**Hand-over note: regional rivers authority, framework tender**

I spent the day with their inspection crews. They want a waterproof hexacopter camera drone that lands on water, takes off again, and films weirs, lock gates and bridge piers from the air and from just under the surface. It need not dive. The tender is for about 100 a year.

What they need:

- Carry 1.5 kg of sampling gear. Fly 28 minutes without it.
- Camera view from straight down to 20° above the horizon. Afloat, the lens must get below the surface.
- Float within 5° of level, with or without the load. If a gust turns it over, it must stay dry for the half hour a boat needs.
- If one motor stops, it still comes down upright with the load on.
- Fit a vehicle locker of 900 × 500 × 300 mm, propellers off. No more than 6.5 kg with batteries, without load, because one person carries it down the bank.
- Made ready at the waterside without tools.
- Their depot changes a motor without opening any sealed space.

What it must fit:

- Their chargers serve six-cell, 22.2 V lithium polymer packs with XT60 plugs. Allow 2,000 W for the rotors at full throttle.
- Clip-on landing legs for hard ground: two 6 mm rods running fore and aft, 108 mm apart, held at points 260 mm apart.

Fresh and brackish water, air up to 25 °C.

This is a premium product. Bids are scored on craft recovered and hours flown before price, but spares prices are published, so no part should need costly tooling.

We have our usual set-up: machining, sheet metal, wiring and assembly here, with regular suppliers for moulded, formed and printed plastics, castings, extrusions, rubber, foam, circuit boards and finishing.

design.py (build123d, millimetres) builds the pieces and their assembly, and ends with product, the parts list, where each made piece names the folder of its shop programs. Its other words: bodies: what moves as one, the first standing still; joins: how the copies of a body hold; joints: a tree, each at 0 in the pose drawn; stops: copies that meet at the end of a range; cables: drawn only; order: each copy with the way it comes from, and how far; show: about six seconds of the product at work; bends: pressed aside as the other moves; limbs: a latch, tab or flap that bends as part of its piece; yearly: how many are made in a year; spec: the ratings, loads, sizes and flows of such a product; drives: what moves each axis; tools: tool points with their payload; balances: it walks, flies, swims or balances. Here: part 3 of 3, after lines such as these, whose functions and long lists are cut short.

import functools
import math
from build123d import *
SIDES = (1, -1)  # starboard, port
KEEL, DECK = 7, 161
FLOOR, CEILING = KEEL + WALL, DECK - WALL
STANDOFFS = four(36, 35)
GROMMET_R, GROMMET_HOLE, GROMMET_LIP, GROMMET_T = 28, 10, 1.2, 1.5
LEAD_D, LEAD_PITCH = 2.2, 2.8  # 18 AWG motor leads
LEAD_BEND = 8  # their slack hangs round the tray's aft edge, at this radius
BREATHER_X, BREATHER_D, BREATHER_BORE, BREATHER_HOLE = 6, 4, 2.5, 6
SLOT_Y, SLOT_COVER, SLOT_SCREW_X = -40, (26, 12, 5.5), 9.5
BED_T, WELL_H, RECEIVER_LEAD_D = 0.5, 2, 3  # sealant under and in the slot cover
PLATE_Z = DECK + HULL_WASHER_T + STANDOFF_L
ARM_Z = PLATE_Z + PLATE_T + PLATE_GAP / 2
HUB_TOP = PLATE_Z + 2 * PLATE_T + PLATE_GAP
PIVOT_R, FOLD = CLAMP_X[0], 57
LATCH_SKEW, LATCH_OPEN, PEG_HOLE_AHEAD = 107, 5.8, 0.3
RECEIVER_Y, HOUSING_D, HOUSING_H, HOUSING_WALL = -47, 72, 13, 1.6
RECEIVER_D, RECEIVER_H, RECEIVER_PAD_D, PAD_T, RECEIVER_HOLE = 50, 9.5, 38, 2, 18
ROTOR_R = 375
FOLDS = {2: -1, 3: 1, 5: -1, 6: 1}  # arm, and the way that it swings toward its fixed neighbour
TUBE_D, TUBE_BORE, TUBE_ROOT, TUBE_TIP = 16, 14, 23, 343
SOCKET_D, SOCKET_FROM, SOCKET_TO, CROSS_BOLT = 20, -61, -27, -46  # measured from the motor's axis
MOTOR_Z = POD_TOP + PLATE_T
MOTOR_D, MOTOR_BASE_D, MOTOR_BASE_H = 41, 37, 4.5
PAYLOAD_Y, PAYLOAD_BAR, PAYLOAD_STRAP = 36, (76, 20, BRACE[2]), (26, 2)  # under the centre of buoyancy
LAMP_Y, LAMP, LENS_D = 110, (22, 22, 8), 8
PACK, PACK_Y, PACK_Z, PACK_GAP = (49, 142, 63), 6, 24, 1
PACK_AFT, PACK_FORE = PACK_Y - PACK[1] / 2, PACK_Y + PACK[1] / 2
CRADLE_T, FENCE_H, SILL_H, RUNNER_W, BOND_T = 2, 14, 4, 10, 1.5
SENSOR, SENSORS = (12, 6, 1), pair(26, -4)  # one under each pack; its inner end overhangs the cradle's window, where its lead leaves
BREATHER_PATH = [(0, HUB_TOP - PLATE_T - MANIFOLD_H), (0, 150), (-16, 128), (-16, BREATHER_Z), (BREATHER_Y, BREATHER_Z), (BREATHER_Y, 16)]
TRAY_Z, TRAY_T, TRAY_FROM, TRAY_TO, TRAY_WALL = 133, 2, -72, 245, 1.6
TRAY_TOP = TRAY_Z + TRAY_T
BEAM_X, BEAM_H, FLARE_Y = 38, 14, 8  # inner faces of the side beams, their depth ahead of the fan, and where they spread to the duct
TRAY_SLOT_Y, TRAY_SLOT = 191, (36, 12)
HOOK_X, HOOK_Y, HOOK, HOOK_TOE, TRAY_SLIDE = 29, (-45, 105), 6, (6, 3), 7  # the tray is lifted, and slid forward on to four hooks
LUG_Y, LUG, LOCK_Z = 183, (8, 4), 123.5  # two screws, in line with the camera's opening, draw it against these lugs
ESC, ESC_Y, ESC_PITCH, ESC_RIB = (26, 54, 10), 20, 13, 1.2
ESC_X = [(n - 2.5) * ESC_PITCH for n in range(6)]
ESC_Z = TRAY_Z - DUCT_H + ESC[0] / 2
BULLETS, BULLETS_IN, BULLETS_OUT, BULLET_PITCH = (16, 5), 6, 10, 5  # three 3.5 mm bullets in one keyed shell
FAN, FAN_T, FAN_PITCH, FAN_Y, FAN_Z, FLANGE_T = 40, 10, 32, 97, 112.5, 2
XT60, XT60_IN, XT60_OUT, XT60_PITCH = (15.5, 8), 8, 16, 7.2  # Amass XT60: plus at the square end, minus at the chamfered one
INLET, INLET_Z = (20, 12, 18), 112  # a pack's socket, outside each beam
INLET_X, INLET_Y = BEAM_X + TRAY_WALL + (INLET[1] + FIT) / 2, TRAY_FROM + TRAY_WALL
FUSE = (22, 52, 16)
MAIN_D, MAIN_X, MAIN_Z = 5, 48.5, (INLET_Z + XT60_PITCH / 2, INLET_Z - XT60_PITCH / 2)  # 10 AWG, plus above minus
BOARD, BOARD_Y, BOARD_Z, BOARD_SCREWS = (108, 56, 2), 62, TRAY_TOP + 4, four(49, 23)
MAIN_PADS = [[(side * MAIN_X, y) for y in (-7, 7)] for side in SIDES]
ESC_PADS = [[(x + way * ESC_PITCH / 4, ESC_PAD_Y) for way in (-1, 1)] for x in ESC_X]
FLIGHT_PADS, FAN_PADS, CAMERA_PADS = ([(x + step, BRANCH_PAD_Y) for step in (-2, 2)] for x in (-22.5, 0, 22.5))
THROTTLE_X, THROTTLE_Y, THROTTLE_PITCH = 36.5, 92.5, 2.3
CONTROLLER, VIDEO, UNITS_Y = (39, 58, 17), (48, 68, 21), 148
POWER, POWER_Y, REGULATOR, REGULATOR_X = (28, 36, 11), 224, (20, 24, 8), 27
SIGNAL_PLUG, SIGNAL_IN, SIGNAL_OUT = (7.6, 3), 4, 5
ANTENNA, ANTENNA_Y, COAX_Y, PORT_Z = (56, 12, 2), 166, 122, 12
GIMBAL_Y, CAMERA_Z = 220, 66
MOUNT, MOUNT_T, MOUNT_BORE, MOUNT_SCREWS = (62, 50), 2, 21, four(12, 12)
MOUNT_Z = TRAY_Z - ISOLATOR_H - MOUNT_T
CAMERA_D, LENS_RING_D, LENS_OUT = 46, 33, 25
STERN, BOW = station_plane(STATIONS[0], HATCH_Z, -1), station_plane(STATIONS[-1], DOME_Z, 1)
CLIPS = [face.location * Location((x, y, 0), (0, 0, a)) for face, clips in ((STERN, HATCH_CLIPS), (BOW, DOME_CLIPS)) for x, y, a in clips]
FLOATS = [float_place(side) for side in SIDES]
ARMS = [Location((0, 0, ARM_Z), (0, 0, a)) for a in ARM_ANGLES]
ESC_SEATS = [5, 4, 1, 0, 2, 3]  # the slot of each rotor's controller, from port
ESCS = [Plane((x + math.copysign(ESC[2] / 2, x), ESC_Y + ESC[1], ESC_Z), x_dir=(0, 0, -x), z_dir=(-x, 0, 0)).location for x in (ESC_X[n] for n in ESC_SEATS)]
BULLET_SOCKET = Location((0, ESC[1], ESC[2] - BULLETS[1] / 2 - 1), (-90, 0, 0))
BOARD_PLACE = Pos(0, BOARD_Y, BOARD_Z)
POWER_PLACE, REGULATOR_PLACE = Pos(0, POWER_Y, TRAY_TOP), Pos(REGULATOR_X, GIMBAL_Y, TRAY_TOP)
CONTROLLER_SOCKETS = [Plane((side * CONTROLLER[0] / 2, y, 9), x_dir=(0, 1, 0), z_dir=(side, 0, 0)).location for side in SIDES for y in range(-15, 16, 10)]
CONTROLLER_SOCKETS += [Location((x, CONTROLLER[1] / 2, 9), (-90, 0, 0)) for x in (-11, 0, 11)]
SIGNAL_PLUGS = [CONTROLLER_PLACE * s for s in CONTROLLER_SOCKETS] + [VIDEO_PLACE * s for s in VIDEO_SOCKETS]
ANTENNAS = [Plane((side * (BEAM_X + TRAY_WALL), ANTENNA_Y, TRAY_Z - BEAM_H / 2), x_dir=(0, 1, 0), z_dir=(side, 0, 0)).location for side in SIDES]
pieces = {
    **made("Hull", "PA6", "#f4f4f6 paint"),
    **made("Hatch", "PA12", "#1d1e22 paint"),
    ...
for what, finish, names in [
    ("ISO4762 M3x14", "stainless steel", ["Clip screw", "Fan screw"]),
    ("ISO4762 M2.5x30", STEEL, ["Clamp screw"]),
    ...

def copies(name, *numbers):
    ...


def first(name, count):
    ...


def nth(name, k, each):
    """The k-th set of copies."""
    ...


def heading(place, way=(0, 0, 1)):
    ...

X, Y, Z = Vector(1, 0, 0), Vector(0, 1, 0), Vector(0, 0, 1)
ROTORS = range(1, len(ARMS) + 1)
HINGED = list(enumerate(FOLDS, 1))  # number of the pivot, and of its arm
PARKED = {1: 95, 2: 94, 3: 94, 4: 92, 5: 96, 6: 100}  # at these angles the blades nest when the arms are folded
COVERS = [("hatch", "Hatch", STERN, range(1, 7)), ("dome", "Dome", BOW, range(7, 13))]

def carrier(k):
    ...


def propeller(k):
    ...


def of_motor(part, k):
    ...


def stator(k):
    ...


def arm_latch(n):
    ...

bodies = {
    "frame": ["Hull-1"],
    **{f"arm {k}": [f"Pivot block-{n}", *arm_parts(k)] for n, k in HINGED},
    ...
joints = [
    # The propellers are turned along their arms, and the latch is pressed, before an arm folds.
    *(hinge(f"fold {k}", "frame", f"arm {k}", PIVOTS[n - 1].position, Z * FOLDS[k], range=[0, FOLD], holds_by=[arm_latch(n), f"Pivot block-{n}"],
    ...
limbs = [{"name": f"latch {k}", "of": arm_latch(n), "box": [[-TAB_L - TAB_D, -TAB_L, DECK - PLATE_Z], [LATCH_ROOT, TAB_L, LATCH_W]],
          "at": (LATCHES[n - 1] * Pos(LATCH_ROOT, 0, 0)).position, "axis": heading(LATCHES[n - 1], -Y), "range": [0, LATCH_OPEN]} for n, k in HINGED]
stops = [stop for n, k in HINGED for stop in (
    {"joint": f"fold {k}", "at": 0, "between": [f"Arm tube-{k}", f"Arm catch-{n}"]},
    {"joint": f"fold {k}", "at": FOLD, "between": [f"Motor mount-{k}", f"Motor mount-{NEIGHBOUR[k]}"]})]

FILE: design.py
# A rotor motor gives 0.027 N m an ampere: 12 A for good, 15 A at full throttle, 7,000 rpm.
drives = [
    *({"joint": f"rotor {k}", "by": [of_motor("base", k), of_motor("bell", k)], "rated": 0.32, "peak": 0.41, "speed": 42000} for k in ROTORS),
    {"joint": "pan", "by": ["Gimbal base-1", "Gimbal pan arm-1"], "rated": 0.03, "peak": 0.08, "speed": 180},
    {"joint": "roll", "by": ["Gimbal pan arm-1", "Gimbal roll arm-1"], "rated": 0.02, "peak": 0.05, "speed": 120},
    {"joint": "tilt", "by": ["Gimbal roll arm-1", "Camera-1"], "rated": 0.02, "peak": 0.05, "speed": 120},
]

BONDED_TO_HULL = ["Hatch seal-1", "Dome seal-1", "Battery cradle-1", "Roof frame-1", "Status lamp-1", "Slot sealant-1", *first("Float strip", 2), *first("Cable anchor", 2)]
joins = [
    *([copy, "Hull-1", "glue"] for copy in BONDED_TO_HULL),
    *([copy, "Hull-1", "snap"] for copy in first("Lead grommet", 6) + first("Breather grommet", 2)),
    *([copy, f"Float-{n}", "glue"] for n in (1, 2) for copy in (f"Float strip-{n}", *nth("Float plug", n, 2))),
    *([f"Tube clamp-{n}", f"Arm tube-{k}", "clamp"] for n, k in enumerate((1, 1, 4, 4), 1)),
    *([f"Pivot block-{n}", f"Arm tube-{k}", "glue"] for n, k in HINGED),
    *([f"Motor mount-{k}", f"Arm tube-{k}", "glue"] for k in ROTORS),
    *([copy, f"Motor mount-{k}", "press"] for k in ROTORS for copy in nth("Pod insert", k, 4)),
    *([copy, "Battery cradle-1", "press"] for copy in first("Keel insert", 6)),
    *([copy, "Battery cradle-1", "glue"] for copy in first("Pack sensor", 2)),
    *([copy, "Roof frame-1", "press"] for copy in first("Roof insert", 4) + first("Slot insert", 2)),
    *([copy, "Tray-1", "press"] for copy in first("Tray insert", 6) + first("Board insert", 8)),
    *([f"Motor plug-{k}", f"Speed controller-{k}", "press"] for k in ROTORS),
    *([f"Signal plug-{n}", "Flight controller-1" if n <= len(CONTROLLER_SOCKETS) else "Video unit-1", "press"] for n in range(1, len(SIGNAL_PLUGS) + 1)),
    *([copy, plate, "snap"] for copy in first("Isolator", 4) for plate in ("Tray-1", "Gimbal mount-1")),
    *(join for n in (1, 2) for join in (
        [f"Antenna-{n}", "Tray-1", "glue"], [f"Battery socket-{n}", "Tray-1", "glue"], [f"Battery plug-{n}", f"Battery socket-{n}", "press"],
        ["Battery strap-1", f"Battery pack-{n}", "tie"], [f"Breather tube-{n}", "Breather manifold-1", "press"])),
    ["Battery strap-1", "Battery cradle-1", "tie"], ["Bracket tape-1", "Controller bracket-1", "glue"],
    ["Housing pad-1", "Top plate-1", "glue"], ["Housing base-1", "Housing pad-1", "glue"],
    ["Satellite receiver-1", "Housing base-1", "glue"], ["Housing lid-1", "Housing base-1", "glue"],
    ["Breather manifold-1", "Top plate-1", "glue"], ["Breather ball-1", "Breather manifold-1", "glue"],
    ["Controller pad-1", "Tray-1", "glue"], ["Flight controller-1", "Controller pad-1", "glue"],
    ["Slot cover-1", "Slot sealant-1", "glue"],
    *([copy, "Tray-1", "glue"] for copy in ("Video unit-1", "Power module-1", "Camera regulator-1", *first("Main fuse", 2))),
]


# ---- Order of assembly: whatever lies inside goes in through the hatch, the gimbal through the bow

def put(names, way=None, travel=40, **more):
    return {"put": [names] if isinstance(names, str) else names, **({"from": way, "travel": travel} if way else {}), **more}


def by_hatch(names, *moves):
    return put(names, path=[*moves, -Y * 420])


def group(name, *steps):
    return {"group": name, "steps": list(steps)}


def arm_steps(k):
    """An arm is built whole on the bench, and its motor's three leads are drawn through it."""
    out = heading(ARMS[k - 1], X)
    yield put(f"Arm tube-{k}")
    if k in FOLDS:
        n = list(FOLDS).index(k) + 1
        yield from (put(f"Pivot block-{n}", -out), put(f"Arm catch-{n}", out, TUBE_TIP))
    else:
        yield put(nth("Tube clamp", (k + 2) // 3, 2), -out, 80)
    yield put(f"Root sleeve-{k}", Z)
    yield put(f"@mount {k}", out)
    yield from (put(f"Cross screw-{k}", Z), put(f"Cross nut-{k}", -Z), put(f"@motor {k}", Z), put(nth("Pod screw", k, 4), Z))


def hub_steps():
    """The top plate lies on its back, and its screws stand up as pilots for the arms. While the hub is open, the breather tubes are
    pushed into their manifold; they and the motor leads are then passed through the lower plate as it goes on."""
    yield from (put("Top plate-1"), put("Breather manifold-1", -Z))
    yield put(first("Clamp screw", 8) + first("Pivot screw", 4) + first("Catch screw", 8), Z)
    yield from (put(f"@arm {k}", -Z) for k in ROTORS)
    yield from (put("@lower plate", -Z), put(first("Hub nut", 16) + first("Pivot nut", 4), -Z))
    yield from (put("Housing pad-1", Z), put("Housing base-1", Z), put("Satellite receiver-1", Z))


def tray_steps():
    """All soldering is done here, on the bench. The tray leaves it tested, and takes only plugs in the hull."""
    yield from (put("Tray-1"), put(first("Tray insert", 6), Y, 8), put(first("Board insert", 4), Z), put(copies("Board insert", 5, 6, 7, 8), -Y))
    yield from (put(first("Speed controller", 6), -Y, 150), put("@bracket", path=[-Y * 3, -Z * 30]), put(first("Bracket screw", 2), -Y))
    yield from (put(first("Battery socket", 2), Y, 20), put("Main fuse-1", X), put("Main fuse-2", -X))
    yield from (put("Distribution board-1", Z), put(first("Board screw", 4), Z), put("Fan-1", -Z, 50), put(first("Fan screw", 4), Y, 20))
    yield from (put("Controller pad-1", Z), put(["Flight controller-1", "Power module-1", "Camera regulator-1"], Z), put("Video unit-1", -Z))
    yield from (put("Antenna-1", X), put("Antenna-2", -X), put(nth("Signal plug", 1, 4), X, 10), put(nth("Signal plug", 2, 4), -X, 10))
    yield put(copies("Signal plug", *range(9, len(SIGNAL_PLUGS) + 1)), Y, 8)


order = [
    put("Hull-1"),
    *(put(f"Clip {name}-{n}", path=[face.z_dir * -4, (face.origin - CLIPS[n - 1].position) * 0.6, face.z_dir * 60])
      for _, _, face, clips in COVERS for n in clips for name in ("gasket", "nut")),
    group("cradle", put("Battery cradle-1"), put(first("Keel insert", 6), -Z), put(first("Pack sensor", 2), Z)), by_hatch("@cradle", Z * 20),
    put([*first("Leg brace", 2), "Payload bar-1"], -Z), put(first("Brace screw", 6), -Z),
    by_hatch(["Status lamp-1", *first("Cable anchor", 2)], Z * 40, -X * 20),
    group("roof frame", put("Roof frame-1"), put(first("Roof insert", 4) + first("Slot insert", 2), Z)), by_hatch("@roof frame", -Z * 70),
    put(first("Hull washer", 4), Z), put(first("Standoff", 4), Z),

    *(step for k in ROTORS for step in (
        group(f"mount {k}", put(f"Motor mount-{k}"), put(nth("Pod insert", k, 4), Z)),
        group(f"motor {k}", put([*stator(k), of_motor("bell", k)]), put(f"Motor plate-{k}", -Z), put(nth("Motor screw", k, 4), -Z)),
        group(f"arm {k}", *arm_steps(k)))),
    group("lower plate", put("Lower plate-1"), put([arm_latch(n) for n, _ in HINGED], -Z), put(first("Latch screw", 4), Z), put(first("Latch nut", 4), -Z)),
    group("hub", *hub_steps()),
    # The hub lies beside the deck while its leads and tubes go through the grommets, and the receiver's plug through the slot.
    # Their slack is drawn into the hull as it is set down; then the motor leads get their bullets and shells, outside the hatch.
    # They hang out of it while the tray goes in under them, and are led round its aft edge to their controllers.
    put(first("Lead grommet", 6) + first("Breather grommet", 2), Z),
    put("Slot sealant-1", in_place="poured"), put("Slot cover-1", Z), put(first("Slot screw", 2), Z),
    put("@hub", Z),
    *(put(f"Hub screw-{n}", path=[Z * 10, Vector(math.copysign(60, x), math.copysign(30, y))]) for n, (x, y) in enumerate(STANDOFFS, 1)),
    put("Housing lid-1", Z), put("Breather ball-1", Z),

    group("bracket", put("Controller bracket-1"), put("Bracket tape-1", Y)), group("tray", *tray_steps()),
    by_hatch("@tray", -Y * TRAY_SLIDE, -Z * 48), put(first("Tray screw", 2), Y, 80),
    by_hatch(first("Motor plug", 6), -Y * 12, -Z * 45),
    by_hatch("Plug guard-1", -Y * 3, -Z * 45), by_hatch(first("Guard screw", 2)),
    group("gimbal", put(["Gimbal base-1", "Gimbal pan arm-1", "Gimbal roll arm-1", "Camera-1"]), put("Gimbal mount-1", Z),
          put(first("Gimbal screw", 4), Z), put(first("Isolator", 4), Z)),
    put("@gimbal", path=[-Z * 11, BOW.z_dir * 150]),
    put(first("Breather tube", 2), in_place="threaded"),

    *(step for n, place in enumerate(FLOATS, 1) for step in (
        group(f"float {n}", put(f"Float-{n}"), put(f"Float plug-{2 * n - 1}", -heading(place), 50), put(f"Float plug-{2 * n}", heading(place), 50)),
        put(f"Float strip-{n}", -heading(place, X)), put(f"@float {n}", -heading(place, X), 60))),
    by_hatch(first("Battery pack", 2), Z * (SILL_H + 0.5)), put("Battery strap-1", in_place="tied"), by_hatch(first("Battery plug", 2), -Y * 10, -Z * 30),
    *(put(names, face.z_dir) for _, piece, face, clips in COVERS
      for names in (f"{piece} seal-1", f"{piece}-1", copies("Turn clip", *clips), copies("Clip screw", *clips))),
    put([propeller(k) for k in ROTORS], Z),
]


# ---- Electrics
# 22.2 V bus (25.2 V full): two 6S packs in parallel. Each has its own XT60 plug and socket, 50 A fuse and 10 AWG pair to the
#   distribution board (14 A in hover, 45 A for seconds), so that two fuses lie between the packs. The plugs are the only isolator.
#   The packs have no electronics. They are charged outside the craft, balanced, and plugged in as a pair at equal charge.
# Rotor motors 1 to 6, 15 A peak each: speed controllers 1 to 6 (20 A), each behind a 20 A fuse on the board with a 16 AWG pair; three
#   18 AWG leads, cut 600 long, on a keyed bullet plug through a roof grommet and the arm, and a throttle lead from the flight controller.
#   Sensorless: no encoders or brakes. Each lead is spliced and sleeved in the motor mount, where a motor is changed; drawn in one length
# 12 V flight rail, 2 A: from the power module (own 2 A fuse, 20 AWG pair) to the flight controller (0.3 A) and nothing else.
# Pack voltage: the power module measures the bus at its input and reports it on a lead of its own; the flight controller warns at
#   21.6 V and lands at 21 V. It caps each rotor's throttle in inverse proportion to the voltage, from 100% at 22.2 V down to 88% at 25.2 V.
# Pack temperature: a sensor under each pack, on the status lamp's data bus; the flight controller lands at 50 degrees C.
# 12 V camera rail, 3 A: from the camera regulator (own 2 A fuse, 20 AWG pair) to the video unit (0.6 A), which passes it to the gimbal
#   (0.75 A; its drivers and angle sensors are its own) in one cable with video and control. If this rail fails, the craft flies home.
# Fan: 22.2 V, 0.05 A, behind its own 0.5 A fuse.
# 5 V rail, 0.3 A: from the flight controller to the satellite receiver and the status lamp, in their data cables. The lamp passes it
#   to the pack sensors, whose leads are soldered to it on the bench.
# Stop: the transmitter disarms the motors over the two antennas and the video unit's link to the flight controller.

RED, DARK, PALE = "red rubber", "black rubber", "white rubber"


def cable(d, finish, *points):
    """Points are (place, way), or (place, way, body)."""
    return {"d": d, "finish": finish, "through": [[(*body, "frame")[0], Vector(at), Vector(way).normalized()] for at, way, *body in points]}


def leaving(place, *at):
    return (place * Pos(*at)).position, heading(place)


def entering(plug):
    at, way = leaving(SIGNAL_PLUGS[plug], 0, 0, SIGNAL_OUT)
    return at, -way


def pad(spot, top=False):
    """The end of a wire, under the board or on top of it."""
    return (BOARD_PLACE * Pos(*spot, BOARD[2] * top)).position

def motor_lead(k, j, beside, below):
    arm, out, body, y = ARMS[k - 1], heading(ARMS[k - 1], X), carrier(k), j * LEAD_PITCH
    at = lambda r, y, z=ARM_Z: (arm * Pos(r, y, z - ARM_Z)).position
    terminal, grommet = ARM_Z + MOTOR_Z + MOTOR_BASE_H / 2, at(GROMMET_R, y, CEILING - GROMMET_T - 1)
    start, way = leaving(ESCS[k - 1] * BULLET_SOCKET, -j * BULLET_PITCH, 0, BULLETS_OUT)
    side, row, pole = math.copysign(1, start.X), abs(start.X) // ESC_PITCH, (start.Z - ESC_Z) / BULLET_PITCH
    lane, over = side * (3 * row + 1.5 + (-pole if row else pole)) * LEAD_PITCH, TRAY_TOP + LEAD_D  # side by side, between the roof frame's hooks
    past = (side * max(abs(start.X), BREATHER_X + BREATHER_D), BREATHER_PATH[2][0], start.Z)  # outside the breather tubes
    slack = [(past, -Y), ((lane, TRAY_FROM, over - 2 * LEAD_BEND), -Y), ((lane, TRAY_FROM - LEAD_BEND, over - LEAD_BEND), Z),
             ((lane, TRAY_FROM, over), Y), ((lane, grommet.Y - (grommet.Z - over), over), Y)]
    return cable(LEAD_D, DARK, (start, way), *slack, (grommet, Z), (at(GROMMET_R, y, DECK + GROMMET_T), Z), (at(13 + below, beside, PLATE_Z), Z),
                 *((at(r, beside, ARM_Z - below), out, body) for r in (TUBE_ROOT + 2, PIVOT_R + 10, ROTOR_R + CROSS_BOLT)),
                 (at(ROTOR_R + SOCKET_TO - 1, y, terminal), out, body),
                 (at(ROTOR_R - MOTOR_BASE_D / 2 + 0.2, y, terminal), out, body))


def esc_leads(k):
    slot = ESC_SEATS[k - 1]
    side, row = math.copysign(1, ESC_X[slot]), int(abs(ESC_X[slot]) // ESC_PITCH)
    root = lambda x: ((ESCS[k - 1] * Pos(x, 0, 1.8)).position, Y)
    for x, spot, finish in zip((9, -9), ESC_PADS[slot], (RED, DARK)):
        yield cable(2.6, finish, root(x), (pad(spot) - Z * 3, Z), (pad(spot), Z))
    end, way = entering(row + 4 * (side < 0))
    lane = side * (THROTTLE_X + (row - 1) * THROTTLE_PITCH)
    yield cable(1.6, PALE, root(0), (root(0)[0] + Y * 10, Y), ((lane, THROTTLE_Y, TRAY_Z - 2), Z), ((lane, THROTTLE_Y, TRAY_TOP + 1), Z),
                ((lane, THROTTLE_Y + 12, end.Z), Y), ((lane, end.Y - 10, end.Z), Y), (end, way))


def main_leads(n):
    """Pack, plug, socket, fuse and board."""
    side, aft = SIDES[n], FLARE_Y - FUSE[1]
    for z, spot, finish in zip(MAIN_Z, MAIN_PADS[n], (RED, DARK)):
        loop = Vector(side * (INLET_X - 14), INLET_Y - XT60_OUT - 18, z - 26)
        yield cable(MAIN_D, finish, ((side * (INLET_X - 2 * (z - INLET_Z) - 16), PACK_AFT, PACK_Z + PACK[2] - 18), -Y), (loop + X * side * 2 * (INLET_Z - z), Z),
                    ((side * INLET_X, INLET_Y - XT60_OUT, z), Y))
        start, along = ((side * INLET_X, INLET_Y + INLET[2], z), Y), lambda y: ((side * MAIN_X, y, z), Y)
        if finish == RED:
            yield cable(MAIN_D, finish, start, ((side * INLET_X, aft, z), Y))
            start = along(FLARE_Y)
        lead = [start] if finish == RED else [start, along(0)]
        yield cable(MAIN_D, finish, *lead, along(pad(spot).Y - 3 * MAIN_D), (pad(spot) + Z * (z + 3 * MAIN_D - BOARD_Z), Z), (pad(spot), Z))


def branch_leads():
    """Over the board, and along the foot of the flight controller to the two supplies."""
    over = BOARD_Z + 10
    for pole, finish in enumerate((RED, DARK)):
        start = pad(FAN_PADS[pole], top=True)
        yield cable(1.2, finish, (start, Z), ((start.X, start.Y + 8, over), Y), ((start.X, FAN_Y - 3, over), Y),
                    ((start.X, FAN_Y + FAN_T / 2, over - 8), -Z), ((start.X, FAN_Y + FAN_T / 2, FAN_Z + FAN / 2), -Z))
        for pads, unit, size, x in ((FLIGHT_PADS, POWER_PLACE, POWER, -9), (CAMERA_PADS, REGULATOR_PLACE, REGULATOR, -4.5)):
            start, end = pad(pads[pole], top=True), (unit * Pos(x + 2.2 * pole - 1.1, -size[1] / 2, 5)).position
            lane = (pads[0][0] + pads[1][0]) / 2 + 2.2 * pole - 1.1
            yield cable(1.8, finish, (start, Z), ((start.X, start.Y + 8, over), Y), ((lane, FAN_Y - 8, over), Y),
                        *(((lane, y, end.Z), Y) for y in (UNITS_Y - CONTROLLER[1] / 2, LUG_Y)), (end, Y))


def coax(side, antenna):
    start = Vector(side * (VIDEO[0] / 2 + 4), COAX_Y, TRAY_Z - PORT_Z)
    end = (antenna * Pos(-ANTENNA[0] / 2, 0, ANTENNA[2] / 2)).position
    return cable(1.6, DARK, (start, X * side), (start + X * side * 9, X * side), (start + (side * 14, 5, 1), Y), (end, Y))


def to_video(plug):
    """Down through the tray's slot, and round to a socket of the video unit."""
    end, way = entering(plug)
    return ((end.X, TRAY_SLOT_Y + 2, TRAY_TOP), -Z), ((end.X, TRAY_SLOT_Y + 2, end.Z + 6), -Z), (end, way)


LAMP_LEAD_Z = FLOOR + 4
POWER_BACK = POWER_Y - POWER[1] / 2
cables = [
    *(motor_lead(k, *lead) for k in ROTORS for lead in ((-1, -3.9, 0), (0, 3.9, -1.2), (1, 3.9, 1.2))),
    *(lead for k in ROTORS for lead in esc_leads(k)),
    *main_leads(0), *main_leads(1), *branch_leads(),
    *map(coax, SIDES, ANTENNAS),
    cable(RECEIVER_LEAD_D, DARK, ((0, SLOT_Y, HUB_TOP + PAD_T + HOUSING_WALL), -Z), ((0, SLOT_Y, CEILING - 2), -Z), ((0, SLOT_Y + 10, 146), Y), ((0, 10, 146), Y),
          ((0, 38, 154), Y), ((-38, 96, 153), Y), ((-44, 150, 151), Y), entering(7)),
    cable(2, DARK, ((LAMP[0] / 2, LAMP_Y, LAMP_LEAD_Z), X), ((62, LAMP_Y, LAMP_LEAD_Z), X), ((76, LAMP_Y + 8, 44), Z), ((56, 160, 130), Z), entering(3)),
    *(cable(1.6, DARK, ((side * (SENSORS[0][0] - 4.5), SENSORS[0][1], PACK_Z - SENSOR[2]), -Z), ((side * (SENSORS[0][0] - 4.5), SENSORS[0][1] + 14, LAMP_LEAD_Z + 2), Y),
            ((side * (SENSORS[0][0] - 4.5), LAMP_Y - 26, LAMP_LEAD_Z), Y), ((side * LAMP[0] / 2, LAMP_Y - 6, LAMP_LEAD_Z), X * -side)) for side in SIDES),  # pack sensors
    cable(1.8, PALE, leaving(SIGNAL_PLUGS[8], 0, 0, SIGNAL_OUT), *to_video(13)),  # control link
    cable(1.8, RED, ((0, POWER_BACK, TRAY_TOP + 6), -Y), entering(9)),  # flight rail
    cable(1.8, PALE, ((7, POWER_BACK, TRAY_TOP + 8), -Y), entering(10)),  # pack voltage
    cable(1.8, RED, ((REGULATOR_X + 3, GIMBAL_Y - REGULATOR[1] / 2, TRAY_TOP + 6), -Y), ((21, TRAY_SLOT_Y + 6, TRAY_TOP + 9), (-1, -0.5, 0)), *to_video(11)),  # camera rail
    cable(2.4, DARK, leaving(SIGNAL_PLUGS[12], 0, 0, SIGNAL_OUT), ((0, TRAY_SLOT_Y + 6, MOUNT_Z + 6), Y), ((0, GIMBAL_Y - MOUNT_BORE / 2 + 0.2, MOUNT_Z + 6), Y)),
]


def spin(degrees):
    return {f"rotor {k}": degrees for k in ROTORS}


show = [
    {"move": {**{f"rotor {k}": PARKED[k] for k in ROTORS}, **{f"latch {k}": LATCH_OPEN for k in FOLDS}}, "seconds": 0.4},
    {"move": {f"fold {k}": FOLD for k in FOLDS}, "seconds": 0.9},
    {"move": {f"fold {k}": 0 for k in FOLDS}, "seconds": 0.9},
    {"move": {f"latch {k}": 0 for k in FOLDS}, "seconds": 0.1},
    {"move": {**spin(1080), "tilt": -90}, "seconds": 1.3, "steady": True},
    {"move": {**spin(2520), "tilt": -15, "pan": 70, "roll": 25}, "seconds": 1.3, "steady": True},
    {"move": {**spin(3960), "tilt": 20, "pan": -70, "roll": -25}, "seconds": 1.3, "steady": True},
    {"move": {**spin(4680), "tilt": 0, "pan": 0, "roll": 0}, "seconds": 0.8, "steady": True},
]

product = {
    "name": "Waterproof hexacopter camera drone",
    "yearly": 100,
    "pieces": pieces,
    "bodies": bodies,
    "joins": joins,
    "joints": joints,
    "limbs": limbs,
    "stops": stops,
    "bends": [[f"Arm catch-{n}", f"Arm tube-{k}"] for n, k in HINGED],
    "drives": drives,
    "tools": [{"on": "Payload bar-1", "at": [0, PAYLOAD_Y, KEEL - PAYLOAD_STRAP[1]], "payload_kg": 1.5}, {"on": "Camera-1", "at": [0, GIMBAL_Y + LENS_OUT, CAMERA_Z], "payload_kg": 0}],
    "balances": True,
    "cables": cables,
    "order": order,
    "show": show,
    "spec": {"grams": 5000, "volts": 22.2, "watts": 2000, "run_hours": 0.47,
             "loads": [{"on": of_motor("base", k), "newtons": 21, "way": [0, 0, 1]} for k in ROTORS]},
}
